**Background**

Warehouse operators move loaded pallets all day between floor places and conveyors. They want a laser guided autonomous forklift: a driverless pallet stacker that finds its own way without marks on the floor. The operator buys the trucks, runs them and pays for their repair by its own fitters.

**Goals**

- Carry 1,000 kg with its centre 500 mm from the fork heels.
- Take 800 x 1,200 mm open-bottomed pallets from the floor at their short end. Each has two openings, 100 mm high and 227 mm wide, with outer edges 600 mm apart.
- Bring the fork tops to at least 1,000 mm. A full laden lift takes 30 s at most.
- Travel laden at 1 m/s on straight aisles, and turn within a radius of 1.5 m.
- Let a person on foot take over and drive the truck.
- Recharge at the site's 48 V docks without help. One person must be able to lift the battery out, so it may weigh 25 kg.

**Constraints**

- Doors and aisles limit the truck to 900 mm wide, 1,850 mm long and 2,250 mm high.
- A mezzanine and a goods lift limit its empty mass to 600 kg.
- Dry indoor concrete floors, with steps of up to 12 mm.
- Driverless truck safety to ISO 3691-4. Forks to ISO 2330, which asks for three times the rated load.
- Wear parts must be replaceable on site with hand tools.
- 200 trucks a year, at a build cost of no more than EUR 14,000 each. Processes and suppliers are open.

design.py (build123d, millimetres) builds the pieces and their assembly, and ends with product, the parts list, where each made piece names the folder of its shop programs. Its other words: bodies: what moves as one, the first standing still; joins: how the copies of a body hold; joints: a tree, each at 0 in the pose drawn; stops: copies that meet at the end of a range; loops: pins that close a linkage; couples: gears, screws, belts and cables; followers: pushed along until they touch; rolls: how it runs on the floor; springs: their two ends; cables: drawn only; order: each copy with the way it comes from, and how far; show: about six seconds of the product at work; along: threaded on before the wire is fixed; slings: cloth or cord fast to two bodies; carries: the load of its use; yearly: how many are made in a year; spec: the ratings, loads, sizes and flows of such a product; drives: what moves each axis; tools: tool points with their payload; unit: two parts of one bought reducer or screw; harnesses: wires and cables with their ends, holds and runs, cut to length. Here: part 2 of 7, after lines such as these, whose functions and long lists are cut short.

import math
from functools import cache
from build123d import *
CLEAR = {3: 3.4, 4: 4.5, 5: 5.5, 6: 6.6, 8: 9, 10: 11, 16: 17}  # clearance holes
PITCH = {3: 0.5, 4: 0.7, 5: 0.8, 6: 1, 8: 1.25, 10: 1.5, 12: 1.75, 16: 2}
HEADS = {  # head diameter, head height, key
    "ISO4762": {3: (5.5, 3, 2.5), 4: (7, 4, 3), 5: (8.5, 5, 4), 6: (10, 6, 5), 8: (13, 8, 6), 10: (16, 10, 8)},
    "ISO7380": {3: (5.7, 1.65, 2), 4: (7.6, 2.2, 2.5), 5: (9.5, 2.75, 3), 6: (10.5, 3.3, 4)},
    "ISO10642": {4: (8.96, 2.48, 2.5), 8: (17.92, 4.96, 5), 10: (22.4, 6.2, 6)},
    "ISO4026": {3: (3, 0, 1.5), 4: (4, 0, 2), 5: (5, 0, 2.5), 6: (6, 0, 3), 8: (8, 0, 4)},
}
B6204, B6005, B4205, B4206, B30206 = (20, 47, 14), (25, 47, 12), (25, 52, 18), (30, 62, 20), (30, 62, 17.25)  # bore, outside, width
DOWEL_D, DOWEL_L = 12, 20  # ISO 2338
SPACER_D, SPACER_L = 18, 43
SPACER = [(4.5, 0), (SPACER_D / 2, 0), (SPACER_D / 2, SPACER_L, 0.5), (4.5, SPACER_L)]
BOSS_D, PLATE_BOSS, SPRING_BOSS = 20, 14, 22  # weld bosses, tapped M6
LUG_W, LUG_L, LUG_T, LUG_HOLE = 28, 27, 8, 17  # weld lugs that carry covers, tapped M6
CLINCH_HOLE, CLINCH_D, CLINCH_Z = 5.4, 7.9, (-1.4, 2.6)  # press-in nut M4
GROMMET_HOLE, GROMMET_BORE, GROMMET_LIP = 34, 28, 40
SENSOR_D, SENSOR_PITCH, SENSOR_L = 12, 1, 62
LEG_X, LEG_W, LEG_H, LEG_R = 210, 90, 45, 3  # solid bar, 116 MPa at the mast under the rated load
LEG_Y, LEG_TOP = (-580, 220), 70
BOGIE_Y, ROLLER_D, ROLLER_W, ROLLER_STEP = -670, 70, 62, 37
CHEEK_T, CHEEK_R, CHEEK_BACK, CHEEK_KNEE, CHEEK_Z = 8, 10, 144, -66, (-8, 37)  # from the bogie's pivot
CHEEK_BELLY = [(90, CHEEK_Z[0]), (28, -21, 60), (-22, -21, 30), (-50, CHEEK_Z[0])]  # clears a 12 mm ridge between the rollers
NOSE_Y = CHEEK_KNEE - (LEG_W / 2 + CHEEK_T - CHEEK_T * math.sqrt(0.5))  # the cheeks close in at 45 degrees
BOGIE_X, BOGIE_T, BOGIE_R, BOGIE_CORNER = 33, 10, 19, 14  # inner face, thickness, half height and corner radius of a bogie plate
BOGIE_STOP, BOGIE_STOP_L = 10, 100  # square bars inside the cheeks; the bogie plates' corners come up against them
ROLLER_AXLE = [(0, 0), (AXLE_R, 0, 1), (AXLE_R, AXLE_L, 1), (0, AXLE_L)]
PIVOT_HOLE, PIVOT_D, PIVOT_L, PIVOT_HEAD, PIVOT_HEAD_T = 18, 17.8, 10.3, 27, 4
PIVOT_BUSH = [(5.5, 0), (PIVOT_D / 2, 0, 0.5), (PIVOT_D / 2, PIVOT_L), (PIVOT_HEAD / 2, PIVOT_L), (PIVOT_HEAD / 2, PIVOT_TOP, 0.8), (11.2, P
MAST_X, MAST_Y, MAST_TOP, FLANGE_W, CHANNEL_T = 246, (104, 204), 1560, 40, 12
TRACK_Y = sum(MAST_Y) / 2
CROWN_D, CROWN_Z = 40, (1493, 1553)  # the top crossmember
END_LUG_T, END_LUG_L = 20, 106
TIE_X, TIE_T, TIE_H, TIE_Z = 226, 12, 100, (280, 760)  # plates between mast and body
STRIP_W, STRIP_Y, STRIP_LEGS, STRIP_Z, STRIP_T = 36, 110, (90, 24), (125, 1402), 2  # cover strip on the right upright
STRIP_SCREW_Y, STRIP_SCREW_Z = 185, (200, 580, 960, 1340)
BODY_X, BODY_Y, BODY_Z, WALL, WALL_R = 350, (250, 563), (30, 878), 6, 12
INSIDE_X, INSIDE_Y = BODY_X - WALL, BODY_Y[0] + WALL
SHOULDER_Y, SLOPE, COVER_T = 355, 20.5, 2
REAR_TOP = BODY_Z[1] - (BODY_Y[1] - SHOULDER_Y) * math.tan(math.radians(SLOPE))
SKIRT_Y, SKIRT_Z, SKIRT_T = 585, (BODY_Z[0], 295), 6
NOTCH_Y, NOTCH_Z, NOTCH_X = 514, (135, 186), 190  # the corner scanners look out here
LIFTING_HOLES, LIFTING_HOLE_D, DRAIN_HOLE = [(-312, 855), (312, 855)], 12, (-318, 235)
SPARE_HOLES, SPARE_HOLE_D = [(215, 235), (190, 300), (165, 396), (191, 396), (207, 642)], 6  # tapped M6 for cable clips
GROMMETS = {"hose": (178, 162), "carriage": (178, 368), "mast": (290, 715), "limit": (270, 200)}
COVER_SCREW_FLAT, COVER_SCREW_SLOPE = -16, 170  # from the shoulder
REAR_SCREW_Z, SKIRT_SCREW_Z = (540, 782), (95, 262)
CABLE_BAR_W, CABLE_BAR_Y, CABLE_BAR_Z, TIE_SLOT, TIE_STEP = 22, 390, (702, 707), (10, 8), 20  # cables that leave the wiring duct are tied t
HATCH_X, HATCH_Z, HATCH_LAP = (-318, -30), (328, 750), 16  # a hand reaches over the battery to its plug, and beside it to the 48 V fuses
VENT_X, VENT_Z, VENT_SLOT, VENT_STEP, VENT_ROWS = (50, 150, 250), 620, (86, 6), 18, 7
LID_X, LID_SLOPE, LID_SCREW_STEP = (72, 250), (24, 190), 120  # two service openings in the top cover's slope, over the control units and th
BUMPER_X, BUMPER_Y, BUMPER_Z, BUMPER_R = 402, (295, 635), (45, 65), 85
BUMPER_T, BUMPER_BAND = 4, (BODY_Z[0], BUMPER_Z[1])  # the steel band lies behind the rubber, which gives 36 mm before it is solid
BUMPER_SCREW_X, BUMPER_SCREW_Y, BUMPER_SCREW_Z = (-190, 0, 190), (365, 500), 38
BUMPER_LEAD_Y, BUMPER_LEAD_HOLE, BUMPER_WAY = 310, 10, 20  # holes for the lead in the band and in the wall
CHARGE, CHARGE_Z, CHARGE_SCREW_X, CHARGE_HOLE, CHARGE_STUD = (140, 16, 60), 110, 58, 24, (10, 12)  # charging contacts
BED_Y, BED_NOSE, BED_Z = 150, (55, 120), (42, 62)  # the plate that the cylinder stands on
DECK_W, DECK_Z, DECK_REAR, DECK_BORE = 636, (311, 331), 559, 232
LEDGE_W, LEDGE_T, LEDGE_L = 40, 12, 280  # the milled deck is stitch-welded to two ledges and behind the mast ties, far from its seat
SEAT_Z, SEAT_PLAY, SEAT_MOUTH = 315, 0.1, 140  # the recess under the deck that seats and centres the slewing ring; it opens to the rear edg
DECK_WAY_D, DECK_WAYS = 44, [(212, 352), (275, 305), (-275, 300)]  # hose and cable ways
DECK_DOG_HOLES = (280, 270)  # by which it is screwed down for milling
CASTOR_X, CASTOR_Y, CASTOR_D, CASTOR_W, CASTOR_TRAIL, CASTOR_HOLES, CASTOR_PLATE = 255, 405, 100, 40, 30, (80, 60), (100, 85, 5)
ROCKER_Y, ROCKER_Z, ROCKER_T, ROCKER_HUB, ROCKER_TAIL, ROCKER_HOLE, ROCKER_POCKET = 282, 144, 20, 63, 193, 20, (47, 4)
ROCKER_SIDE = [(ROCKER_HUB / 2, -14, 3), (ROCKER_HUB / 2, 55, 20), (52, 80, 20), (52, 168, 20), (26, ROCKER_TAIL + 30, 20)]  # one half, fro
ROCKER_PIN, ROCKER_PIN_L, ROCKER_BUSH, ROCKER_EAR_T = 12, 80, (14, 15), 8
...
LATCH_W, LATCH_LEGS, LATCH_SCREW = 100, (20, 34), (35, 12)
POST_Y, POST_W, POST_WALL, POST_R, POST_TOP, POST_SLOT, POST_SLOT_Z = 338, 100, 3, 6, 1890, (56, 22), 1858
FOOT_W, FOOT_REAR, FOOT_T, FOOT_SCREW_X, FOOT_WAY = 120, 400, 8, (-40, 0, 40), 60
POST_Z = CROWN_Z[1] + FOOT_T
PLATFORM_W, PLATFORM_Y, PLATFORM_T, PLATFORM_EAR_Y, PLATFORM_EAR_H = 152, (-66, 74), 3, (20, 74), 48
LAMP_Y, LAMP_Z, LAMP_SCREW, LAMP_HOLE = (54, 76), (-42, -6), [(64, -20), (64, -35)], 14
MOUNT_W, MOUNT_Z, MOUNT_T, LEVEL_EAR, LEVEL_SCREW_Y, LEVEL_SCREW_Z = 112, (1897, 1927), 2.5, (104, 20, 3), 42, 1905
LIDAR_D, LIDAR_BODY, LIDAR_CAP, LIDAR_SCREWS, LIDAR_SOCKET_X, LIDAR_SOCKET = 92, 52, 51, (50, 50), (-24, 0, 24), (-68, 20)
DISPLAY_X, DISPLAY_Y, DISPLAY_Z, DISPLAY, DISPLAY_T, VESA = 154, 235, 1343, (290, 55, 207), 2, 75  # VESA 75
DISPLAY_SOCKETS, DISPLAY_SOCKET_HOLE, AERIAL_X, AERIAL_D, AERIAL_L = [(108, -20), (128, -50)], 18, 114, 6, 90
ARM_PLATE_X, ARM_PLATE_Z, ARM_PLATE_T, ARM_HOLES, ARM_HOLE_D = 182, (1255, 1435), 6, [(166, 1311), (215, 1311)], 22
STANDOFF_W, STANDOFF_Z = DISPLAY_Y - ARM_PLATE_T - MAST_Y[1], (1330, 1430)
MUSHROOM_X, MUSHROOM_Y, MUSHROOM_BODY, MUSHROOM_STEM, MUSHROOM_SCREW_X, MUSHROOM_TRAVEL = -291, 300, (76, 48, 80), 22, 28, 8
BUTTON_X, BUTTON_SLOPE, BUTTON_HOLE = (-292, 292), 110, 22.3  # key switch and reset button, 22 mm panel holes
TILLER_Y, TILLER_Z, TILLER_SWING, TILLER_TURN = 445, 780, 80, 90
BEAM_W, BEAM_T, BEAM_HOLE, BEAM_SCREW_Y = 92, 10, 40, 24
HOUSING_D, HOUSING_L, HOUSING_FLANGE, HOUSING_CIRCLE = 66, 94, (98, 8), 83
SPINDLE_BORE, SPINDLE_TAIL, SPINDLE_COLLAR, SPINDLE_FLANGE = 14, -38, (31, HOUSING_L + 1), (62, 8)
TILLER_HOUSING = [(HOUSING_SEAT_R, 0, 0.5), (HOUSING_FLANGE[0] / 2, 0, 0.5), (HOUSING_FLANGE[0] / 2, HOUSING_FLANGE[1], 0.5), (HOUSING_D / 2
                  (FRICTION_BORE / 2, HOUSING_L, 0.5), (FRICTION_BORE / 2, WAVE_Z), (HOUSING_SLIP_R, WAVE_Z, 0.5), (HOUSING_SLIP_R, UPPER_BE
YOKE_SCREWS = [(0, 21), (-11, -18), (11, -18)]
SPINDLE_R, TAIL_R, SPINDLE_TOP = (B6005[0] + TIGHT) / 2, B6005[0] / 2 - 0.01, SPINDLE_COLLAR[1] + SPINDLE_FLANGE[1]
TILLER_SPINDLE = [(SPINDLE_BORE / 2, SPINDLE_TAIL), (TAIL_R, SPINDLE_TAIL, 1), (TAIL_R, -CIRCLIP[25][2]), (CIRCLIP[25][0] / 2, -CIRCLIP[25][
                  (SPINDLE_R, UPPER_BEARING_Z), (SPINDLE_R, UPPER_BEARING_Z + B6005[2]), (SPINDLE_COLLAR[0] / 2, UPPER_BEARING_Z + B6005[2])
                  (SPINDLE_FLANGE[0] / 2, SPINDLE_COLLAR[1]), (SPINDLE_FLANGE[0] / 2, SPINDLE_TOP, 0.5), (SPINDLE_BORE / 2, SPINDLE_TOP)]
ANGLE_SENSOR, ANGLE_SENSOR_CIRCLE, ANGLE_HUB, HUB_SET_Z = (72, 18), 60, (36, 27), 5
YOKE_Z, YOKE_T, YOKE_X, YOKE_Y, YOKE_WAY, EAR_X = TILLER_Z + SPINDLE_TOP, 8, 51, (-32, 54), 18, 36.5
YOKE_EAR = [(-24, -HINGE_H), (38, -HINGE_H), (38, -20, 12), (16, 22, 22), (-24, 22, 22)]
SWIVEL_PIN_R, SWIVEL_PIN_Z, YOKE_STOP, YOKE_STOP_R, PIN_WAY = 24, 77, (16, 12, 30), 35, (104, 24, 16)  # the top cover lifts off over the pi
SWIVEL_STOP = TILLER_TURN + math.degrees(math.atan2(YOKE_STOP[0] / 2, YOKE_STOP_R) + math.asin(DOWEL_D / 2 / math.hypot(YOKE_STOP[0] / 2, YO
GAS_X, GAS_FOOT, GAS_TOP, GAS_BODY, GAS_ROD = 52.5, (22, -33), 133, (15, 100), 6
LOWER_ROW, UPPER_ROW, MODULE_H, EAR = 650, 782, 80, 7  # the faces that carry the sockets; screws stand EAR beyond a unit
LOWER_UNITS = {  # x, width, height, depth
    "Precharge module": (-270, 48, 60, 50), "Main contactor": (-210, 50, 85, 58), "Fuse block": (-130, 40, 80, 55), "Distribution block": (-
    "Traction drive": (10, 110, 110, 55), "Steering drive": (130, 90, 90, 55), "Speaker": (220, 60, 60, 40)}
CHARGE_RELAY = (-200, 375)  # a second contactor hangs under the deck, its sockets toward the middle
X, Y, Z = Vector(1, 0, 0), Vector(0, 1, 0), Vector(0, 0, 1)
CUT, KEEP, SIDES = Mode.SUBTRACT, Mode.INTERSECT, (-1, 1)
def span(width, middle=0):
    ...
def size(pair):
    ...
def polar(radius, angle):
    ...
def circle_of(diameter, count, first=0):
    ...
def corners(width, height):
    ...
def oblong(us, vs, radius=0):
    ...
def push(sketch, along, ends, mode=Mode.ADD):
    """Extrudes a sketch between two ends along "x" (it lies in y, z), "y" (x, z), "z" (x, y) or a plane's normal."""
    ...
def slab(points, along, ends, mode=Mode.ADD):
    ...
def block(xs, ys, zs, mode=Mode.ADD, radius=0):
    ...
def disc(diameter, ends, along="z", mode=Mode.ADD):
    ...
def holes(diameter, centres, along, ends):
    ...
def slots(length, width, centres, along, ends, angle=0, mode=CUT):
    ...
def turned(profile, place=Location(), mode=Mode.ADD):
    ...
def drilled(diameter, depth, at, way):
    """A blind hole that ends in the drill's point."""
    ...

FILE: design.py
def tapped(thread, depth, at, way, pitch=None):
    """A blind thread; the drill goes three pitches deeper."""
    pitch = pitch or PITCH[thread]
    drilled(thread - pitch, depth + 3 * pitch, at, way)
    disc(thread, (0, depth), Plane(origin=at, z_dir=way), CUT)


def folded(path, thickness, radius):
    """The section of a bent sheet: path is one face, and the metal lies to its left."""
    ways = [(Vector(*b) - Vector(*a)).normalized() for a, b in zip(path, path[1:])]
    near, far = [], []
    for point, before, after in zip(path, ways[:1] + ways, ways + ways[-1:]):
        across = Vector(*point) + Z.cross(before + after) * (thickness / (1 + before.dot(after)))
        turn = before.cross(after).Z
        radii = (0, 0) if abs(turn) < 1e-9 else (radius + thickness, radius) if turn > 0 else (radius, radius + thickness)
        near.append((*point, radii[0]))
        far.append((across.X, across.Y, radii[1]))
    return near + far[::-1]


def channel(width, depth, thickness, radius):
    """A U that stands on v = 0 with its legs toward +v, or toward -v if depth is negative."""
    path = [(-width / 2, depth), (-width / 2, 0), (width / 2, 0), (width / 2, depth)]
    return folded(path if depth > 0 else path[::-1], thickness, radius)


def tray(width, height, depth, thickness):
    """A folded box with its floor on z = 0 and four walls toward +z; the corners close to 0.4."""
    slab(channel(width, depth, thickness, thickness), "y", span(height - 5 * thickness))
    slab(channel(height, depth, thickness, thickness), "x", span(width - 5 * thickness))
    for s in SIDES:
        block(span(thickness, s * (width - thickness) / 2), span(height - 2 * thickness - 0.8), (3 * thickness, depth))
        block(span(width - 2 * thickness - 0.8), span(thickness, s * (height - thickness) / 2), (3 * thickness, depth))


def box_tube(width, height, wall, radius, along, ends):
    slab(oblong(span(width), span(height), radius), along, ends)
    slab(oblong(span(width - 2 * wall), span(height - 2 * wall), radius - wall), along, ends, CUT)


def teeth(count):
    """The outline of a 20 degree involute spur gear with a tooth on +x."""
    pitch_r, pressure = MODULE * count / 2, math.radians(20)
    base_r, root_r, tip_r = pitch_r * math.cos(pressure), pitch_r - 1.25 * MODULE, pitch_r + MODULE
    start_r = max(base_r, root_r)

    def half(radius):
        roll = math.acos(min(base_r / radius, 1))
        return math.degrees((math.pi * MODULE / 2 - BACKLASH) / (2 * pitch_r) + math.tan(pressure) - pressure - math.tan(roll) + roll)

    with BuildLine() as tooth:
        for s in SIDES:
            ThreePointArc(*[polar(r, s * half(r)) for r in (start_r, (start_r + tip_r) / 2, tip_r)])
            if start_r > root_r:
                Line(polar(root_r, s * half(start_r)), polar(start_r, s * half(start_r)))
        Line(polar(tip_r, -half(tip_r)), polar(tip_r, half(tip_r)))
        Line(polar(root_r, half(start_r)), polar(root_r, 360 / count - half(start_r)))
    with BuildSketch() as sketch:
        make_face([edge.rotate(Axis.Z, k * 360 / count) for k in range(count) for edge in tooth.edges()])
    return sketch.sketch


def sleeve(bore, outside, length):
    """A plain ring that stands on z = 0."""
    with BuildPart() as part:
        Cylinder(outside / 2, length, align=(Align.CENTER, Align.CENTER, Align.MIN))
        Hole(bore / 2)
    return part.part


def lathe_piece(profile):
    with BuildPart() as part:
        turned(profile)
    return part.part


# ---- Chassis and mast
def make_leg():
    with BuildPart() as part:
        slab(oblong(span(LEG_W), span(LEG_H), LEG_R), "y", (0, size(LEG_Y)))
    return part.part


def nose_cheek(hand):
    outer, closed = LEG_W / 2 + CHEEK_T, CHEEK_T * math.sqrt(0.5)
    path = [(hand * closed, NOSE_Y), (hand * outer, CHEEK_KNEE), (hand * outer, CHEEK_BACK)]
    through = (hand * LEG_W / 2, hand * outer)
    with BuildPart() as part:
        slab(folded(path[::hand], CHEEK_T, CHEEK_R), "z", CHEEK_Z)
        slab(CHEEK_BELLY, "x", through)
        disc(PIVOT_HOLE, through, "x", CUT)
    return part.part


def make_left_nose_cheek():
    return nose_cheek(-1)


def make_right_nose_cheek():
    return nose_cheek(1)


def make_nose_bar():
    with BuildPart() as part:
        block(span(CHEEK_T), span(CHEEK_T), (0, size(CHEEK_Z)))
    return part.part


def make_bogie_stop():
    with BuildPart() as part:
        block(span(BOGIE_STOP), span(BOGIE_STOP_L), (0, BOGIE_STOP))
    return part.part


def make_bogie_plate():
    with BuildPart() as part:
        slab(oblong(span(2 * (ROLLER_STEP + BOGIE_R)), span(2 * BOGIE_R), BOGIE_CORNER), "x", span(BOGIE_T))
        holes(B6204[0], [(s * ROLLER_STEP, 0) for s in SIDES], "x", span(BOGIE_T))
        disc(10, span(BOGIE_T), "x", CUT)  # M10 for the pivot
        holes(5, [(0, s * ROLLER_STEP) for s in SIDES], "z", (0, BOGIE_R))  # M5 set screws lock the axles
    return part.part


def make_roller_axle():
    return lathe_piece(ROLLER_AXLE)


def make_pivot_bush():
    return lathe_piece(PIVOT_BUSH)


def upright(screws):
    with BuildPart() as part:
        block(span(size(MAST_Y)), (0, FLANGE_W), (0, MAST_TOP - LEG_TOP))
        block(span(size(MAST_Y) - 2 * CHANNEL_T), (CHANNEL_T, FLANGE_W), (0, MAST_TOP - LEG_TOP), CUT)
        if screws:
            holes(5, screws, "y", (0, CHANNEL_T))
    return part.part


def make_left_upright():
    return upright([])


def make_right_upright():
    return upright([(STRIP_SCREW_Y - TRACK_Y, z - LEG_TOP) for z in STRIP_SCREW_Z])


def make_top_crossmember():
    with BuildPart() as part:
        block(span(2 * MAST_X), span(CROWN_D), span(size(CROWN_Z)))
        for x in FOOT_SCREW_X:
            tapped(8, 16, (x, 0, size(CROWN_Z) / 2), -Z)
    return part.part


def make_crossmember_lug():
    with BuildPart() as part:
        slab(oblong((-END_LUG_L, 0), span(size(CROWN_Z)), 2), "x", span(END_LUG_T))
    return part.part


def make_mast_tie():
    with BuildPart() as part:
        block(span(TIE_T), (0, BODY_Y[0] - MAST_Y[1]), (0, TIE_H))
    return part.part


def make_cover_strip():
    with BuildPart() as part:
        slab(folded([(0, STRIP_LEGS[0]), (0, 0), (STRIP_W, 0), (STRIP_W, STRIP_LEGS[1])], STRIP_T, STRIP_T), "z", (0, size(STRIP_Z)))
        holes(CLEAR[5] + 1, [(STRIP_SCREW_Y - STRIP_Y, z - STRIP_Z[0]) for z in STRIP_SCREW_Z], "x", (0, STRIP_T))
    return part.part


def make_cylinder_bed():
    half, front, nose, rear = LEG_X - LEG_W / 2, BED_Y - RAM_Y, BED_NOSE[1] - RAM_Y, BODY_Y[0] - RAM_Y
    side = [(BED_NOSE[0], nose, 10), (BED_NOSE[0], front, 10), (half, front), (half, rear)]
    through = (-size(BED_Z), 0)
    with BuildPart() as part:
        slab(side + [(-p[0], *p[1:]) for p in side[::-1]], "z", through)
        disc(BASE_HOLE, through, mode=CUT)
        holes(6, [(s * LOW_SCREW[0], LOW_SCREW[1] - RAM_Y) for s in SIDES], "z", through)
    return part.part


def make_body_shell():
    """Bulkhead and both side walls, bent from one plate. The origin lies on the floor under the bulkhead's face."""
    rear, skirt, notch, shoulder = (y - BODY_Y[0] for y in (BODY_Y[1], SKIRT_Y, NOTCH_Y, SHOULDER_Y))
    left, right, front = (-BODY_X, -INSIDE_X), (INSIDE_X, BODY_X), (0, WALL)
    heel = [(skirt - BUMPER_T, BODY_Z[0]), (skirt - BUMPER_T, BUMPER_BAND[1] + 1), (skirt, BUMPER_BAND[1] + 1 + BUMPER_T)]  # room for the bend of the bumper's band
    with BuildPart() as part:
        slab(channel(2 * BODY_X, skirt, WALL, WALL_R), "z", BODY_Z)
        slab([(0, BODY_Z[0]), *heel, (skirt, NOTCH_Z[0]), (notch, NOTCH_Z[0], 6), (notch, NOTCH_Z[1], 6), (skirt, NOTCH_Z[1]), (skirt, SKIRT_Z[1], 3),
              (rear, SKIRT_Z[1]), (rear, REAR_TOP), (shoulder, BODY_Z[1], 8), (0, BODY_Z[1])], "x", span(2 * BODY_X), KEEP)
        holes(GROMMET_HOLE, GROMMETS.values(), "y", front)
        holes(LIFTING_HOLE_D, LIFTING_HOLES, "y", front)
        holes(SPARE_HOLE_D, SPARE_HOLES, "y", front)
        holes(CLEAR[8], [DRAIN_HOLE], "y", front)
        holes(DRAW_HOLE, [(DRAW_X, DRAW_Z)], "y", front)
        holes(5, [(DRAW_X + s * DRAW_SCREW_X, DRAW_Z) for s in SIDES], "y", front)
        holes(CLEAR[5], [(y - BODY_Y[0], RAIL_Z) for y in RAIL_SCREW_Y], "x", left)
        holes(BUMPER_WAY, [(BUMPER_LEAD_Y - BODY_Y[0], sum(BUMPER_Z) / 2)], "x", right)
        for side in (left, right):
            holes(6, [(y - BODY_Y[0], BUMPER_SCREW_Z) for y in BUMPER_SCREW_Y], "x", side)
    return part.part


def beside_pinion(u, v):
    """A point given from the pinion (u away from the steering axis), as seen from the steering axis."""
    point = Vector(CENTRES + u, v).rotate(Axis.Z, PINION_ANGLE)
    return point.X, point.Y


STOP_POSTS = [polar(STOP_R, PINION_ANGLE + 180 + s * STOP_ANGLE) for s in SIDES]
MOTOR_POSTS = [beside_pinion(*p) for p in BRIDGE_POSTS]
SLEW_OUTER_HOLES, SLEW_INNER_HOLES = circle_of(SLEW_OUTER_CIRCLE, 8, PINION_ANGLE + 22.5), circle_of(SLEW_INNER_CIRCLE, 6)
CHARGE_RELAY_SCREWS = [(CHARGE_RELAY[0] + u, CHARGE_RELAY[1]) for u in (EAR, -LOWER_UNITS["Main contactor"][2] - EAR)]


def make_deck():
    front, rear, through = INSIDE_Y - DRIVE_Y, DECK_REAR - DRIVE_Y, (0, size(DECK_Z))
    with BuildPart() as part:
        block(span(DECK_W), (front, rear), through)
        disc(DECK_BORE, through, mode=CUT)
        holes(CLEAR[10], SLEW_OUTER_HOLES, "z", through)
        holes(8, STOP_POSTS, "z", through)
        holes(FITTED_D, MOTOR_POSTS, "z", through)
        holes(CLEAR[6], corners(*DECK_DOG_HOLES), "z", through)
        holes(SPRING_POST_SPIGOT[0], [(s * CASTOR_X, ROCKER_Y + ROCKER_TAIL - DRIVE_Y) for s in SIDES], "z", through)
        holes(5, [(sum(BATTERY_X) / 2 + s * LATCH_SCREW[0], BATTERY_Y[1] + LATCH_SCREW[1] - DRIVE_Y) for s in SIDES], "z", through)
        holes(DECK_WAY_D, [(x, y - DRIVE_Y) for x, y in DECK_WAYS], "z", through)
        disc(SLEW[1] + SEAT_PLAY, (0, SEAT_Z - DECK_Z[0]), mode=CUT)
        block(span(SEAT_MOUTH), (0, rear), (0, SEAT_Z - DECK_Z[0]), CUT)
        for x, y in CHARGE_RELAY_SCREWS:
            tapped(4, 8, (x, y - DRIVE_Y, 0), Z)
    return part.part


def make_deck_ledge():
    with BuildPart() as part:
        block(span(LEDGE_W), (-LEDGE_L, 0), (-LEDGE_T, 0))
    return part.part


def make_castor_rocker():
    """The origin lies in the middle of its pivot."""
    through, tail = span(ROCKER_T), [(0, ROCKER_TAIL)]
    with BuildPart() as part:
        slab(ROCKER_SIDE + [(-p[0], *p[1:]) for p in ROCKER_SIDE[::-1]], "z", through)
        disc(ROCKER_BUSH[0], span(ROCKER_HUB), "x", CUT)
        holes(8, [(u, v + CASTOR_Y - ROCKER_Y) for u, v in corners(*CASTOR_HOLES)], "z", through)
        holes(ROCKER_HOLE, tail, "z", through)
        holes(ROCKER_POCKET[0], tail, "z", (through[1] - ROCKER_POCKET[1], through[1]))
    return part.part


ROCKER_PINS = [(0, 0), tuple(Vector(DROOP_PIN_Y, -(ROCKER_T + ROCKER_PIN) / 2).rotate(Axis.Z, -DROOP))[:2]]  # pivot and stop


def make_rocker_ear():
    with BuildPart() as part:
        slab(ROCKER_EAR, "x", span(ROCKER_EAR_T))
        holes(ROCKER_PIN, ROCKER_PINS, "x", span(ROCKER_EAR_T))
    return part.part


def make_spring_post():
    return lathe_piece(SPRING_POST)


def make_castor_spring():
    return sleeve(CASTOR_SPRING_D - 2 * CASTOR_SPRING_WIRE, CASTOR_SPRING_D, size(CASTOR_SPRING_Z))  # the space that the coils fill


def make_castor_shim():
    with BuildPart() as part:
        block(span(CASTOR_PLATE[0]), span(CASTOR_PLATE[1]), (0, CASTOR_SHIM), radius=8)
        holes(CLEAR[8], corners(*CASTOR_HOLES), "z", (0, CASTOR_SHIM))
    return part.part


def make_scanner_bracket():
    with BuildPart() as part:
        slab([(-CORNER_W / 2, -CORNER_W / 2, 6), (INSIDE_X - CORNER_X, -CORNER_W / 2, 3), (INSIDE_X - CORNER_X, CORNER_W / 2, 3), (-CORNER_W / 2, CORNER_W / 2, 6)], "z", (0, CORNER_T))
        holes(5, corners(*CORNER_HOLES), "z", (0, CORNER_T))
    return part.part


def make_scanner_tray():
    front, rear = (y - LOW_Y for y in LOW_TRAY_Y)
    with BuildPart() as part:
        slab(folded([(front, LOW_TRAY_H), (front, -LOW_TRAY_T), (rear, -LOW_TRAY_T)], LOW_TRAY_T, LOW_TRAY_T), "x", span(LOW_TRAY_W))
        holes(4, SCANNER_HOLES, "z", (-LOW_TRAY_T, 0))
        slots(*LOW_TRAY_SLOT, [(s * LOW_TRAY_W / 2, LOW_TRAY_SLOT_Z) for s in SIDES], "y", (front, front + LOW_TRAY_T))
        holes(CLEAR[6], [(s * LOW_SCREW[0], LOW_SCREW[1] - LOW_Y) for s in SIDES], "z", (-LOW_TRAY_T, 0))
    return part.part


def make_cover_lug():
    with BuildPart() as part:
        slab([(-LUG_HOLE, -LUG_W / 2), (LUG_L - LUG_HOLE, -LUG_W / 2, 6), (LUG_L - LUG_HOLE, LUG_W / 2, 6), (-LUG_HOLE, LUG_W / 2)], "z", (-LUG_T, 0))
        disc(6, (-LUG_T, 0), mode=CUT)
    return part.part


def make_plate_boss():
    return sleeve(6, BOSS_D, PLATE_BOSS)


def make_spring_boss():
    return sleeve(6, BOSS_D, SPRING_BOSS)


def make_cable_bar():
    with BuildPart() as part:
        block(span(2 * INSIDE_X), span(CABLE_BAR_W), (0, size(CABLE_BAR_Z)))
        slots(*TIE_SLOT, [(s * x, 0) for s in SIDES for x in range(TIE_STEP // 2, INSIDE_X - TIE_STEP, TIE_STEP)], "z", (0, size(CABLE_BAR_Z)))
    return part.part


def make_pump_wall():
    through, base = (-PACK_WALL_T, 0), DECK_Z[1] - PACK_Z
    with BuildPart() as part:
        slab([(PACK_WALL_X - PACK_X, base), (INSIDE_X - PACK_X, base), (INSIDE_X - PACK_X, PACK_WALL_TOP - PACK_Z), (PACK_WALL_X - PACK_X, PACK_WALL_TOP - PACK_Z, 10)], "y", through)
        holes(10, PACK_SCREWS, "y", through)
        holes(GROMMET_HOLE, [PACK_PORT], "y", through)
    return part.part


def anchor_block(reach):
    with BuildPart() as part:
        slab([(-ANCHOR_W / 2, -ANCHOR_REACH, 12), (ANCHOR_W / 2, -ANCHOR_REACH, 12), (ANCHOR_W / 2, reach), (-ANCHOR_W / 2, reach)], "z", (-ANCHOR_T, 0))
        disc(CLEAR[16], (-ANCHOR_T, 0), mode=CUT)
    return part.part


def make_fixed_anchor():
    return anchor_block(BODY_Y[0] - RAM_Y - CHAIN_R)


def make_bulkhead_rib():
    with BuildPart() as part:
        block(span(ANCHOR_W), (0, BULKHEAD_RIB_T), (0, size(BULKHEAD_RIB_Z)))
    return part.part


def make_carriage_anchor():
    return anchor_block(RAM_Y - CHAIN_R - BAR_Y[1])


STAY_SCREWS = [(s * STAY_SCREW_X, BODY_Y[0] - LUG_HOLE - RAM_Y) for s in SIDES]


def make_cylinder_stay():
    with BuildPart() as part:
        block(span(STAY_W), (STAY_FRONT, BODY_Y[0] - RAM_Y - 5), (0, STAY_T), radius=6)
        disc(BARREL_D + 0.6, (0, STAY_T), mode=CUT)
        block(span(STAY_SLOT[0]), span(STAY_SLOT[1], CHAIN_R + 1), (0, STAY_T), CUT, 5)
        holes(CLEAR[6] + 1, STAY_SCREWS, "z", (0, STAY_T))
    return part.part


def make_chain_block():
    with BuildPart() as part:
        block(span(TRACK_BLOCK[0]), (0, BODY_Y[0] - TRACK_REAR - TRACK_H / 2 - TRACK_FOOT), (-TRACK_BLOCK[1], 0))
        for z in TRACK_SCREWS:
            tapped(4, 10, (0, 0, -z), Y)
    return part.part


# ---- Covers, bumper and battery bay
ON_SLOPE = Plane.XY.rotated((-SLOPE, 0, 0))  # the underside of the top cover, from the shoulder
LUG_X = INSIDE_X - LUG_HOLE
HATCH_SCREWS = [(sum(HATCH_X) / 2 + u, sum(HATCH_Z) / 2 + v) for u, v in corners(size(HATCH_X) + HATCH_LAP, size(HATCH_Z) - 80)]
LIDS, LID_HOLES = [(s * sum(LID_X) / 2, sum(LID_SLOPE) / 2) for s in SIDES], corners(size(LID_X) + HATCH_LAP, LID_SCREW_STEP)
LID_SCREWS = [(x + u, y + v) for x, y in LIDS for u, v in LID_HOLES]


def make_top_cover():
    front, rear, through = BODY_Y[0] - SHOULDER_Y, BODY_Y[1] - SHOULDER_Y, (0, COVER_T)
    tiller = (TILLER_Y - SHOULDER_Y) / math.cos(math.radians(SLOPE))
    with BuildPart() as part:
        slab(folded([(front, 0), (0, 0), (rear, REAR_TOP - BODY_Z[1])], COVER_T, COVER_T), "x", span(2 * BODY_X))
        slab([(-BODY_X, front, WALL + WALL_R), (BODY_X, front, WALL + WALL_R), (BODY_X, 2 * rear), (-BODY_X, 2 * rear)], "z", span(2 * rear), KEEP)
        holes(CLEAR[6] + 1, [(s * LUG_X, COVER_SCREW_FLAT) for s in SIDES], "z", through)
        holes(MUSHROOM_STEM + 2, [(MUSHROOM_X, MUSHROOM_Y - SHOULDER_Y)], "z", through)
        holes(CLEAR[5], [(MUSHROOM_X + s * MUSHROOM_SCREW_X, MUSHROOM_Y - SHOULDER_Y) for s in SIDES], "z", through)
        holes(CLEAR[6] + 1, [(s * LUG_X, COVER_SCREW_SLOPE) for s in SIDES], ON_SLOPE, through)
        holes(BUTTON_HOLE, [(x, BUTTON_SLOPE) for x in BUTTON_X], ON_SLOPE, through)
        slots(HOUSING_D + 10, HOUSING_D + 4, [(0, tiller)], ON_SLOPE, through, 90)
        slots(*PIN_WAY[:2], [(0, tiller - PIN_WAY[2])], ON_SLOPE, through)
        for x, _ in LIDS:
            slab(oblong(span(size(LID_X), x), LID_SLOPE, 6), ON_SLOPE, through, CUT)
        holes(CLINCH_HOLE, LID_SCREWS, ON_SLOPE, through)
    return part.part


def make_service_lid():
    with BuildPart() as part:
        block(span(size(LID_X) + 2 * HATCH_LAP), span(size(LID_SLOPE) + 2 * HATCH_LAP), (0, COVER_T), radius=8)
        holes(CLEAR[4], LID_HOLES, "z", (0, COVER_T))
    return part.part


def make_rear_cover():
    through, ledge = (-COVER_T, 0), SKIRT_Y - BODY_Y[1] + COVER_T
    with BuildPart() as part:
        slab(folded([(ledge, SKIRT_SCREW_Z[1] - 12), (ledge, SKIRT_Z[1] + 2 * COVER_T), (0, SKIRT_Z[1] + 2 * COVER_T), (0, REAR_TOP - 0.5)], COVER_T, COVER_T), "x", span(2 * INSIDE_X - 2))
        holes(CLEAR[6] + 1, [(s * LUG_X, z) for s in SIDES for z in REAR_SCREW_Z], "y", through)
        holes(CLEAR[6] + 1, [(s * LUG_X, SKIRT_SCREW_Z[1]) for s in SIDES], "y", (0, ledge))
        slab(oblong(HATCH_X, HATCH_Z, 4), "y", through, CUT)
        holes(CLINCH_HOLE, HATCH_SCREWS, "y", through)
        slots(*VENT_SLOT, [(x, VENT_Z + k * VENT_STEP) for x in VENT_X for k in range(VENT_ROWS)], "y", through)
    return part.part


def make_battery_hatch():
    with BuildPart() as part:
        slab(oblong(span(size(HATCH_X) + 2 * HATCH_LAP), span(size(HATCH_Z) + 2 * HATCH_LAP), 8), "y", (0, COVER_T))
        holes(CLEAR[4], [(x - sum(HATCH_X) / 2, z - sum(HATCH_Z) / 2) for x, z in HATCH_SCREWS], "y", (0, COVER_T))
        slots(34, 14, [(-size(HATCH_X) / 2 - HATCH_LAP, REAR_SCREW_Z[0] - sum(HATCH_Z) / 2)], "y", (0, COVER_T))  # passes a screw of the rear cover
    return part.part


def make_rear_skirt():
    through, side, top = (-SKIRT_T, 0), CORNER_X - CORNER_W / 2 - CORNER_PLAY, CORNER_Z + CORNER_T + CORNER_PLAY
    notch = [(BODY_X, NOTCH_Z[0], 0), (BODY_X, top, 0), (side, top, 4), (side, NOTCH_Z[1], 6), (NOTCH_X, NOTCH_Z[1], 6), (NOTCH_X, NOTCH_Z[0], 6)]
    with BuildPart() as part:
        slab(oblong(span(2 * INSIDE_X - 2), SKIRT_Z, 3), "y", through)
        for s in SIDES:
            slab([(s * x, z, radius) for x, z, radius in notch], "y", through, CUT)
        holes(CLEAR[6] + 1, [(s * LUG_X, z) for s in SIDES for z in SKIRT_SCREW_Z], "y", through)
        holes(6, [(x, BUMPER_SCREW_Z) for x in BUMPER_SCREW_X], "y", through)
        holes(CHARGE_HOLE, [(0, CHARGE_Z)], "y", through)
        holes(5, [(s * CHARGE_SCREW_X, CHARGE_Z) for s in SIDES], "y", through)
    return part.part


def make_bumper_plate():
    """A band bent to a U round the rear of the body. The origin lies on the floor, under the middle of the skirt's face."""
    rear = SKIRT_Y + BUMPER_T
    with BuildPart() as part:
        slab([(x, y + BUMPER_T, radius) for x, y, radius in channel(2 * (BODY_X + BUMPER_T), BUMPER_Y[0] - rear, BUMPER_T, BUMPER_T)], "z", BUMPER_BAND)
        holes(CLEAR[6], [(x, BUMPER_SCREW_Z) for x in BUMPER_SCREW_X], "y", (0, BUMPER_T))
        holes(CLEAR[6], [(y - SKIRT_Y, BUMPER_SCREW_Z) for y in BUMPER_SCREW_Y], "x", span(2 * BUMPER_X))
        holes(BUMPER_LEAD_HOLE, [(BUMPER_LEAD_Y - SKIRT_Y, sum(BUMPER_Z) / 2)], "x", (0, BUMPER_X))
    return part.part


def make_battery_tray():
    width, length = size(BATTERY_X) + 2 * TRAY_T + 1, size(BATTERY_Y)
    with BuildPart() as part:
        slab(channel(width, TRAY_H, TRAY_T, TRAY_T), "y", (2 * TRAY_T, length))
        slab(folded([(-TRAY_T, TRAY_H), (-TRAY_T, 0), (length, 0)], TRAY_T, TRAY_T), "x", span(LATCH_W))
    return part.part


def make_battery_rail():
    with BuildPart() as part:
        block(span(RAIL_W), (0, size(RAIL_Y)), span(RAIL_H))
        for y in RAIL_SCREW_Y:
            tapped(5, 14, (-RAIL_W / 2, y - RAIL_Y[0], 0), X)
    return part.part


def make_battery_latch():
    with BuildPart() as part:
        slab(folded([(0, LATCH_LEGS[1]), (0, 0), (LATCH_LEGS[0], 0)], COVER_T, COVER_T), "x", span(LATCH_W))
        holes(CLEAR[5], [(s * LATCH_SCREW[0], LATCH_SCREW[1]) for s in SIDES], "z", (0, COVER_T))
    return part.part


# ---- Forks; the origin lies in the middle of the heel, on the top face
TAPER_RUN = FORK_L - TIP_T - FORK_TAPER
TAPER_ANGLE = math.degrees(math.atan((FORK_W - TIP_W) / 2 / TAPER_RUN))

def make_fork_blade():
    edge = FORK_T + FORK_R
    flat, tip_flat, slant = FORK_W / 2 - edge, TIP_W / 2 - edge, TAPER_RUN / math.cos(math.radians(TAPER_ANGLE))
    with BuildPart() as part:
        slab(channel(FORK_W, -FORK_HEEL_H, FORK_T, FORK_R), "y", (-FORK_TAPER, 0))
        block(span(FORK_W), (-FORK_TAPER, -FORK_STEP), (-FORK_HEEL_H, -FORK_H), CUT)
        slab([(-flat, -FORK_TAPER), (-tip_flat, TIP_T - FORK_L), (tip_flat, TIP_T - FORK_L), (flat, -FORK_TAPER)], "z", (-FORK_T, 0))
        for s in SIDES:  # the flanges of the tapered tip
            out, along = Vector(s, 0).rotate(Axis.Z, -s * TAPER_ANGLE), Vector(0, -1).rotate(Axis.Z, -s * TAPER_ANGLE)
            root = (s * flat, -FORK_TAPER, 0)
            slab(folded([(s * edge, -FORK_H), (s * edge, 0), (-s * edge, 0)][::s], FORK_T, FORK_R), Plane(root, x_dir=out * s, z_dir=along), (FORK_RELIEF[0], slant - FORK_RELIEF[1]))
            slab([(0, -FORK_H), (slant, -FORK_H), (slant, -TIP_H)], Plane(root, x_dir=along, z_dir=out * -s), span(2 * edge), CUT)
    return part.part


def make_fork_nose():
    edge = FORK_T + FORK_R
    with BuildPart() as part:
        slab([(-TIP_W / 2, -TIP_H, 2), (TIP_W / 2, -TIP_H, 2), (TIP_W / 2, 0, edge), (-TIP_W / 2, 0, edge)], "y", (0, TIP_T))
        slab([(0, 0), (TIP_BEVEL, 0), (0, -TIP_BEVEL)], "x", span(TIP_W), CUT)
    return part.part


def make_fork_rib():
    with BuildPart() as part:
        slab([(0, -FORK_T), (-RIB_RUN, -FORK_T), (-RIB_RUN, -TIP_H, 4), (-FORK_STEP, -FORK_H, 100), (-FORK_STEP + 60, -FORK_HEEL_H, 100), (0, -FORK_HEEL_H)], "x", span(RIB_T))
    return part.part


def make_fork_splice():
    """The origin lies in the corner between the blade's flange and the tip's."""
    y, x = polar(SPLICE_L, TAPER_ANGLE / 2)
    with BuildPart() as part:
        slab(folded([(-x, -y), (0, 0), (-x, y)], FORK_T, FORK_R), "z", SPLICE_Z)
    return part.part


def make_tip_tab():
    """The origin lies in the mouth of its hole, and y runs back along the sensor."""
    top, (y, z) = (-TIP_EYE[1] - FORK_T) / math.cos(math.radians(TIP_EYE_TILT)), polar(TIP_TAB_FOOT, TIP_EYE_TILT)
    with BuildPart() as part:
        slab(folded([(y, top + z), (0, top), (0, -TIP_TAB_RIM)], PROBE_T, PROBE_T), "x", span(PROBE_W))
        fillet(part.edges().filter_by(Axis.Y).group_by(Axis.Z)[0], 8)
        disc(SENSOR_D, (0, PROBE_T), "y", CUT)
    return part.part


def make_fork_shank():
    with BuildPart() as part:
        block(span(FORK_W), (0, SHANK_T), (-FORK_HEEL_H, SHAFT_Z - SLEEVE_D / 2 - FORK_TOP))
        slab(oblong(span(SHANK_NOTCH[0]), (-2 * FORK_HEEL_H, -SHANK_NOTCH[1]), 8), "y", (0, SHANK_T), CUT)
        holes(TIP_LEAD_HOLE, [(s * TIP_LEAD[0], TIP_LEAD[1]) for s in SIDES], "y", (0, SHANK_T))
    return part.part


def make_fork_sleeve():
    with BuildPart() as part:
        disc(SLEEVE_D, span(FORK_W), "x")
        disc(SHAFT_HOLE, span(FORK_W), "x", CUT)
        disc(8, (0, SLEEVE_D), mode=CUT)  # an M8 set screw keeps the fork's place on the shaft
    return part.part


def make_heel_pad():
    with BuildPart() as part:
        Box(PAD_W, BAR_Y[0] - SHANK_T, PAD_H)
    return part.part


# ---- Carriage
def make_lower_bar():
    middle, half = sum(LOWER_BAR_Z) / 2, size(BAR_Y) / 2
    with BuildPart() as part:
        Box(2 * BAR_X, size(BAR_Y), size(LOWER_BAR_Z))
        for s in SIDES:
            tapped(6, 12, (s * PANEL_SCREW_X, -half, PANEL_SCREW_Z[0] - middle), Y)
            for z in CLEVIS_SCREW_Z:
                tapped(5, 10, (s * FLAP_X, -half, FLAP_Z + z - middle), Y)
        for z in TRACK_SCREWS:
            tapped(4, 10, (TRACK_X, half, TRACK_MOVING_Z - z - middle), -Y)
    return part.part


def make_upper_bar():
    with BuildPart() as part:
        Box(2 * BAR_X, size(BAR_Y), size(UPPER_BAR_Z))
        for s in SIDES:
            tapped(6, 12, (s * PANEL_SCREW_X, -size(BAR_Y) / 2, PANEL_SCREW_Z[1] - sum(UPPER_BAR_Z) / 2), Y)
    return part.part


def make_side_plate():
    with BuildPart() as part:
        slab(SIDE_PLATE, "x", span(SIDE_T))
        disc(SHAFT_HOLE, span(SIDE_T), "x", CUT)
    return part.part


def make_centre_lug():
    r, back = CENTRE_LUG_R, BAR_Y[0] - SHAFT_Y
    with BuildPart() as part:
        slab([(-r, -r, r - 1), (back, -r), (back, r - 5), (0, r, r), (-r, r, r - 4)], "x", span(CENTRE_LUG_T))
        disc(SHAFT_HOLE, span(CENTRE_LUG_T), "x", CUT)
    return part.part


def make_carriage_eye():
    inner = EYE_W - 2 * EYE_RIM
    with BuildPart() as part:
        slots(2 * EYE_H, EYE_W, [(0, 0)], "y", span(EYE_T), 90, Mode.ADD)
        slots(2 * (EYE_H - EYE_RIM), inner, [(0, 0)], "y", span(EYE_T), 90)
        split(bisect_by=Plane.XY)
    return part.part


def make_cross_shaft():
    return lathe_piece(CROSS_SHAFT)


def make_roller_plate():
    with BuildPart() as part:
        slab(GUIDE_PLATE, "x", span(GUIDE_T))
        holes(STUB_HOLE, [(TRACK_Y - BAR_Y[1], z - GUIDE_Z[0]) for z in GUIDE_Z], "x", span(GUIDE_T))
        holes(8, [(y - BAR_Y[1], DOG_Z - GUIDE_Z[0]) for y in DOG_SCREW_Y], "x", span(GUIDE_T))
    return part.part


def make_stop_dog():
    with BuildPart() as part:
        block(span(DOG_T), (0, size(DOG_Y)), span(DOG_H))
        holes(CLEAR[8], [(y - DOG_Y[0], 0) for y in DOG_SCREW_Y], "x", span(DOG_T))
    return part.part


def make_roller_stub():
    return lathe_piece(ROLLER_STUB)


def make_guide_roller():
    return lathe_piece(GUIDE_ROLLER)


def make_thrust_button():
    return lathe_piece(THRUST_BUTTON)


def make_wire_arm():
    with BuildPart() as part:
        block((-GUIDE_X - DRAW_X, DRAW_ARM_L - GUIDE_X - DRAW_X), DRAW_ARM_Y, (0, DRAW_ARM_T))
        disc(CLEAR[4], (0, DRAW_ARM_T), mode=CUT)
    return part.part


def make_camera_plate():
    """The origin lies on its back, behind the middle of the camera."""
    low, high, through = PANEL_Z[0] - CAMERA_Z, PANEL_Z[1] - CAMERA_Z, (-PANEL_T, 0)
    with BuildPart() as part:
        slab(folded([(-PANEL_LEDGE, low), (0, low), (0, high)], PANEL_T, PANEL_T), "x", span(PANEL_W))
        slab(oblong(span(PANEL_NOTCH[0]), (PANEL_NOTCH[1] - CAMERA_Z, 2 * high), 4), "y", through, CUT)
        slab(oblong(span(PANEL_WAY[0]), span(PANEL_WAY[1]), 4), "y", through, CUT)
        holes(CLEAR[6] + 1, [(s * PANEL_SCREW_X, z - CAMERA_Z) for s in SIDES for z in PANEL_SCREW_Z], "y", through)
    return part.part


def make_camera_housing():
    window = sum(HOOD_Z) / 2 - CAMERA_Z
    with BuildPart() as part:
        tray(HOOD_W, size(HOOD_Z), BAR_Y[0] - PANEL_T - HOOD_Y, HOOD_T)
        block(span(CAMERA_FACE[0] + 1), span(CAMERA_FACE[1] + 1, window), (0, HOOD_T), CUT, 3)
        holes(CLEAR[4], [(u, v + window) for u, v in corners(*CAMERA_SCREWS)], "z", (0, HOOD_T))
    return part.part


def make_pallet_stop():
    with BuildPart() as part:
        Box(*PALLET_STOP)
    return part.part


def make_pallet_flap():
    with BuildPart() as part:
        slab(folded(FLAP_PATH, FLAP_T, FLAP_T), "x", span(FLAP_W))
        fillet(part.faces().sort_by(Axis.Z)[0].edges().sort_by(SortBy.LENGTH)[:2], FLAP_CORNER)
        holes(4, [(0, FLAP_SPRING_Y)], "z", (0, FLAP_TOP))
    return part.part


def make_flap_hub():
    return sleeve(FLAP_BORE, HUB_D, HUB_L)


def make_flap_bracket():
    t, back = CLEVIS_T, CLEVIS_BACK
    with BuildPart() as part:
        slab(folded([(back, CLEVIS_Z[0]), (back, CLEVIS_Z[1]), (CLEVIS_ROOF, CLEVIS_Z[1])], t, t), "x", span(CLEVIS_W - 2 * t))
        holes(CLEAR[5], [(0, z) for z in CLEVIS_SCREW_Z], "y", (back - t, back))
        holes(SENSOR_D, [(0, FLAP_SENSOR[1])], "y", (back - t, back))
        holes(4, [(0, FLAP_SPRING_Y)], "z", (CLEVIS_Z[1] - t, CLEVIS_Z[1]))
    return part.part


def make_flap_ear():
    front, low = CLEVIS_EAR
    with BuildPart() as part:
        slab([(front, low, -front), (CLEVIS_BACK, low), (CLEVIS_BACK, HUB_D / 2), (front, HUB_D / 2, -front)], "x", span(CLEVIS_T))
        disc(FLAP_BORE, span(CLEVIS_T), "x", CUT)
    return part.part


def make_flap_spring():
    return sleeve(FLAP_SPRING_D - 2 * FLAP_SPRING_WIRE, FLAP_SPRING_D, FLAP_SPRING_L)  # the space that the coils fill


# ---- Cylinder and crosshead
def make_cylinder_base():
    top = BASE_H + BASE_PILOT
    with BuildPart() as part:
        turned(CYLINDER_BASE)
        block((PORT_FLAT, BARREL_D), span(BARREL_D), span(PORT_LAND, PORT_Z), CUT)
        drilled(G14_DRILL, PORT_DEPTH, (PORT_FLAT, 0, PORT_Z), -X)
        holes(G14, [(0, PORT_Z)], "x", (PORT_FLAT - G14_DEPTH, PORT_FLAT))
        disc(OIL_WAY, (PORT_Z, top), mode=CUT)
        disc(OIL_POCKET[0], (top - OIL_POCKET[1], top), mode=CUT)
        tapped(10, BASE_THREAD_L, (0, 0, -BASE_SPIGOT), Z)
    return part.part


def make_cylinder_barrel():
    with BuildPart() as part:
        turned(CYLINDER_BARREL)
        holes(VENT_D, [(0, BARREL_L - GLAND_L - 4)], "y", (0, BARREL_D))  # the rod side breathes here
    return part.part


def make_piston():
    with BuildPart() as part:
        turned(PISTON)
        tapped(PISTON_THREAD, PISTON_SOCKET, (0, 0, PISTON_L), -Z, GLAND_PITCH)
    return part.part


def make_piston_rod():
    return lathe_piece(PISTON_ROD)


def make_cylinder_gland():
    with BuildPart() as part:
        turned(CYLINDER_GLAND)
        for s in SIDES:  # for a pin spanner
            drilled(*GLAND_PIN, (s * BARREL_D / 2, 0, GLAND_HEAD / 2 - 1), X * -s)
    return part.part


def make_crosshead_block():
    with BuildPart() as part:
        block(span(SPACER_L), span(HEAD_D), (0, HEAD_BLOCK_T))
        disc(HEAD_HOLE, (0, HEAD_BLOCK_T), mode=CUT)
        holes(8, [(0, HEAD_BLOCK_T / 2)], "y", (-HEAD_D / 2, 0))
    return part.part


def make_crosshead_cheek():
    with BuildPart() as part:
        slab(oblong(span(HEAD_D), [z - SHEAVE_Z for z in HEAD_Z], 3), "x", span(HEAD_CHEEK_T))
        disc(B4205[0], span(HEAD_CHEEK_T), "x", CUT)
        holes(CLEAR[8], [(0, GUARD_Z - SHEAVE_Z)], "x", span(HEAD_CHEEK_T))
    return part.part


def make_sheave():
    return lathe_piece(SHEAVE)


def make_sheave_pin():
    return lathe_piece(SHEAVE_PIN)


def make_spacer():
    return lathe_piece(SPACER)


def make_switch_plate():
    through = (-LIMIT_BODY[1] / 2 - LIMIT_PLATE_T, -LIMIT_BODY[1] / 2)
    with BuildPart() as part:
        slab(LIMIT_PLATE, "y", through)
        holes(4, LIMIT_HOLES, "y", through)
        holes(CLEAR[6], LIMIT_SPARE, "y", through)
    return part.part


# ---- Steering
def make_ring_gear():
    with BuildPart() as part:
        push(teeth(RING_TEETH), "z", RING_FACE)
        disc(RING_HUB - 10, RING_FACE, mode=CUT)
        turned([(min(p[0], RING_HUB / 2), *p[1:]) for p in RING_GEAR if p[1] != RING_FACE[0]])
        holes(CLEAR[10], SLEW_INNER_HOLES, "z", (0, RING_FACE[1]))
    return part.part


def make_pinion():
    with BuildPart() as part:
        push(teeth(PINION_TEETH), "z", (0, PINION_W))
        disc(PINION_BORE, (0, PINION_W), mode=CUT)
        chamfer(part.faces().sort_by(Axis.Z)[-1].inner_wires()[0].edges(), PINION[-1][2])
        block((0, KEY_TOP), span(KEY[0]), (0, PINION_W), CUT)
    return part.part


def make_steering_bridge():
    with BuildPart() as part:
        slab(BRIDGE, "z", (0, BRIDGE_T))
        disc(PLANET_SEAT, (0, BRIDGE_T), mode=CUT)
        holes(CLEAR[5], circle_of(PLANET_CIRCLE, 4, 45), "z", (0, BRIDGE_T))
        holes(FITTED_D, BRIDGE_POSTS, "z", (0, BRIDGE_T))
    return part.part


def make_bridge_post():
    return lathe_piece(BRIDGE_POST)


def make_stop_lug():
    with BuildPart() as part:
        slab(STOP_LUG + [(u, -v, radius) for u, v, radius in STOP_LUG[::-1]], "z", (0, STOP_LUG_T))
        holes(CLEAR[10], [polar(SLEW_INNER_CIRCLE / 2, s * 180 / len(SLEW_INNER_HOLES)) for s in SIDES], "z", (0, STOP_LUG_T))
    return part.part


def make_sensor_tab():
    with BuildPart() as part:
        slots(PROBE_REACH + PROBE_W, PROBE_W, [(PROBE_REACH / 2, 0)], "z", (0, PROBE_T), mode=Mode.ADD)
        disc(CLEAR[8], (0, PROBE_T), mode=CUT)
        holes(SENSOR_D, [(PROBE_REACH, 0)], "z", (0, PROBE_T))
    return part.part


def make_loop_strip():
    with BuildPart() as part:
        slab(oblong(span(LOOP_W), (0, size(LOOP_Z)), 4), "y", (0, LOOP_T))
        holes(CLEAR[5], [(0, z - LOOP_Z[0]) for z in LOOP_SCREW_Z], "y", (0, LOOP_T))
        holes(CLEAR[6], [(s * LOOP_W / 2, LOOP_TIE_Z - LOOP_Z[0]) for s in SIDES], "y", (0, LOOP_T))  # notches for the tie
    return part.part


# ---- Post and display
def make_post_foot():
    with BuildPart() as part:
        block(span(FOOT_W), (MAST_Y[1] - POST_Y, FOOT_REAR - POST_Y), (-FOOT_T, 0), radius=5)
        disc(FOOT_WAY, (-FOOT_T, 0), mode=CUT)
        with Locations(*[(x, MAST_Y[1] + CROWN_D / 2 - POST_Y) for x in FOOT_SCREW_X]):
            CounterSinkHole(CLEAR[8] / 2, HEADS["ISO10642"][8][0] / 2, counter_sink_angle=90)
    return part.part


def make_lidar_post():
    with BuildPart() as part:
        box_tube(POST_W, POST_W, POST_WALL, POST_R, "z", (0, POST_TOP - POST_Z))
        slots(*POST_SLOT, [(0, POST_SLOT_Z - POST_Z)], "y", (-POST_W, 0))
        holes(LAMP_HOLE, [(0, POST_TOP + sum(LAMP_Z) / 2 - POST_Z)], "y", (0, POST_W))
    return part.part


def make_platform():
    t, ear = PLATFORM_T, PLATFORM_EAR_Y
    with BuildPart() as part:
        slab([(p[0], p[1] + t, p[2]) for p in channel(PLATFORM_W, -PLATFORM_EAR_H, t, t)], "y", ear)
        block(span(PLATFORM_W - 5 * t), PLATFORM_Y, (0, t))
        block(span(PLATFORM_W + 2 * t), (PLATFORM_Y[0], ear[0] - 2 * t), (0, t), radius=3)
        holes(CLEAR[4], LAMP_SCREW, "x", span(PLATFORM_W))
    return part.part


def make_levelling_ear():
    length, height, thickness = LEVEL_EAR
    with BuildPart() as part:
        slab([(-length / 2, 0), (length / 2, 0), (length / 2, height, 6), (-length / 2, height, 6)], "x", span(thickness))
        slots(8, CLEAR[4], [(s * LEVEL_SCREW_Y, LEVEL_SCREW_Z - POST_TOP - PLATFORM_T) for s in SIDES], "x", span(thickness), 90)
    return part.part


def make_lidar_mount():
    with BuildPart() as part:
        tray(MOUNT_W, MOUNT_W, size(MOUNT_Z), MOUNT_T)
        holes(CLEAR[4], corners(*LIDAR_SCREWS), "z", (0, MOUNT_T))
        holes(CLINCH_HOLE, [(s * LEVEL_SCREW_Y, MOUNT_Z[1] - LEVEL_SCREW_Z) for s in SIDES], "x", span(MOUNT_W))
    return part.part


def make_display_box():
    width, depth, height = DISPLAY
    with BuildPart() as part:
        tray(width, height, depth, DISPLAY_T)
        holes(CLEAR[4], corners(VESA, VESA), "z", (0, DISPLAY_T))
        holes(DISPLAY_SOCKET_HOLE, [(u, -v) for u, v in DISPLAY_SOCKETS], "z", (0, DISPLAY_T))
        holes(ARM_HOLE_D, [(x - DISPLAY_X, DISPLAY_Z - z) for x, z in ARM_HOLES], "z", (0, DISPLAY_T))
        holes(AERIAL_D + 2, [(s * AERIAL_X, depth / 2) for s in SIDES], "y", (-height / 2, 0))
    return part.part


def make_display_bracket():
    through = (-ARM_PLATE_T, 0)
    with BuildPart() as part:
        slab(oblong((ARM_PLATE_X - DISPLAY_X, MAST_X - DISPLAY_X), [z - DISPLAY_Z for z in ARM_PLATE_Z], 5), "y", through)
        holes(CLEAR[4], [(VESA / 2, s * VESA / 2) for s in SIDES], "y", through)
        holes(ARM_HOLE_D, [(x - DISPLAY_X, z - DISPLAY_Z) for x, z in ARM_HOLES[1:]], "y", through)
    return part.part


def make_display_standoff():
    with BuildPart() as part:
        block(span(STANDOFF_W), span(STANDOFF_W), (0, size(STANDOFF_Z)))
    return part.part


# ---- Tiller
def make_tiller_beam():
    through = (-BEAM_T, 0)
    with BuildPart() as part:
        block(span(2 * INSIDE_X - 10), span(BEAM_W), through, radius=5)
        disc(BEAM_HOLE, through, mode=CUT)
        holes(CLEAR[6] + 1, corners(2 * LUG_X, 2 * BEAM_SCREW_Y), "z", through)
        holes(6, circle_of(HOUSING_CIRCLE, 4, 45), "z", through)
        holes(4, circle_of(ANGLE_SENSOR_CIRCLE, 2), "z", through)
    return part.part


def make_tiller_housing():
    with BuildPart() as part:
        turned(TILLER_HOUSING)
        holes(CLEAR[6], circle_of(HOUSING_CIRCLE, 4, 45), "z", (0, HOUSING_FLANGE[1]))
        for s in SIDES:  # seats of the two stop pins
            disc(DOWEL_D, (0, HOUSING_D), Plane((0, 0, SWIVEL_PIN_Z), z_dir=(*polar(1, 90 + s * SWIVEL_STOP), 0)), CUT)
    return part.part


def make_tiller_spindle():
    with BuildPart() as part:
        turned(TILLER_SPINDLE)
        holes(6, YOKE_SCREWS, "z", (SPINDLE_TOP - SPINDLE_FLANGE[1], SPINDLE_TOP))
    return part.part


def make_yoke_base():
    with BuildPart() as part:
        block(span(2 * YOKE_X), YOKE_Y, (0, YOKE_T), radius=5)
        disc(YOKE_WAY, (0, YOKE_T), mode=CUT)
        holes(CLEAR[6], YOKE_SCREWS, "z", (0, YOKE_T))
    return part.part


def make_yoke_stop():
    with BuildPart() as part:
        Box(*YOKE_STOP, align=(Align.CENTER, Align.MIN, Align.MAX))
    return part.part


def make_yoke_ear():
    with BuildPart() as part:
        slab(YOKE_EAR, "x", span(YOKE_T))
        disc(PIVOT_HOLE, span(YOKE_T), "x", CUT)
        holes(6, [GAS_FOOT], "x", span(YOKE_T))
    return part.part
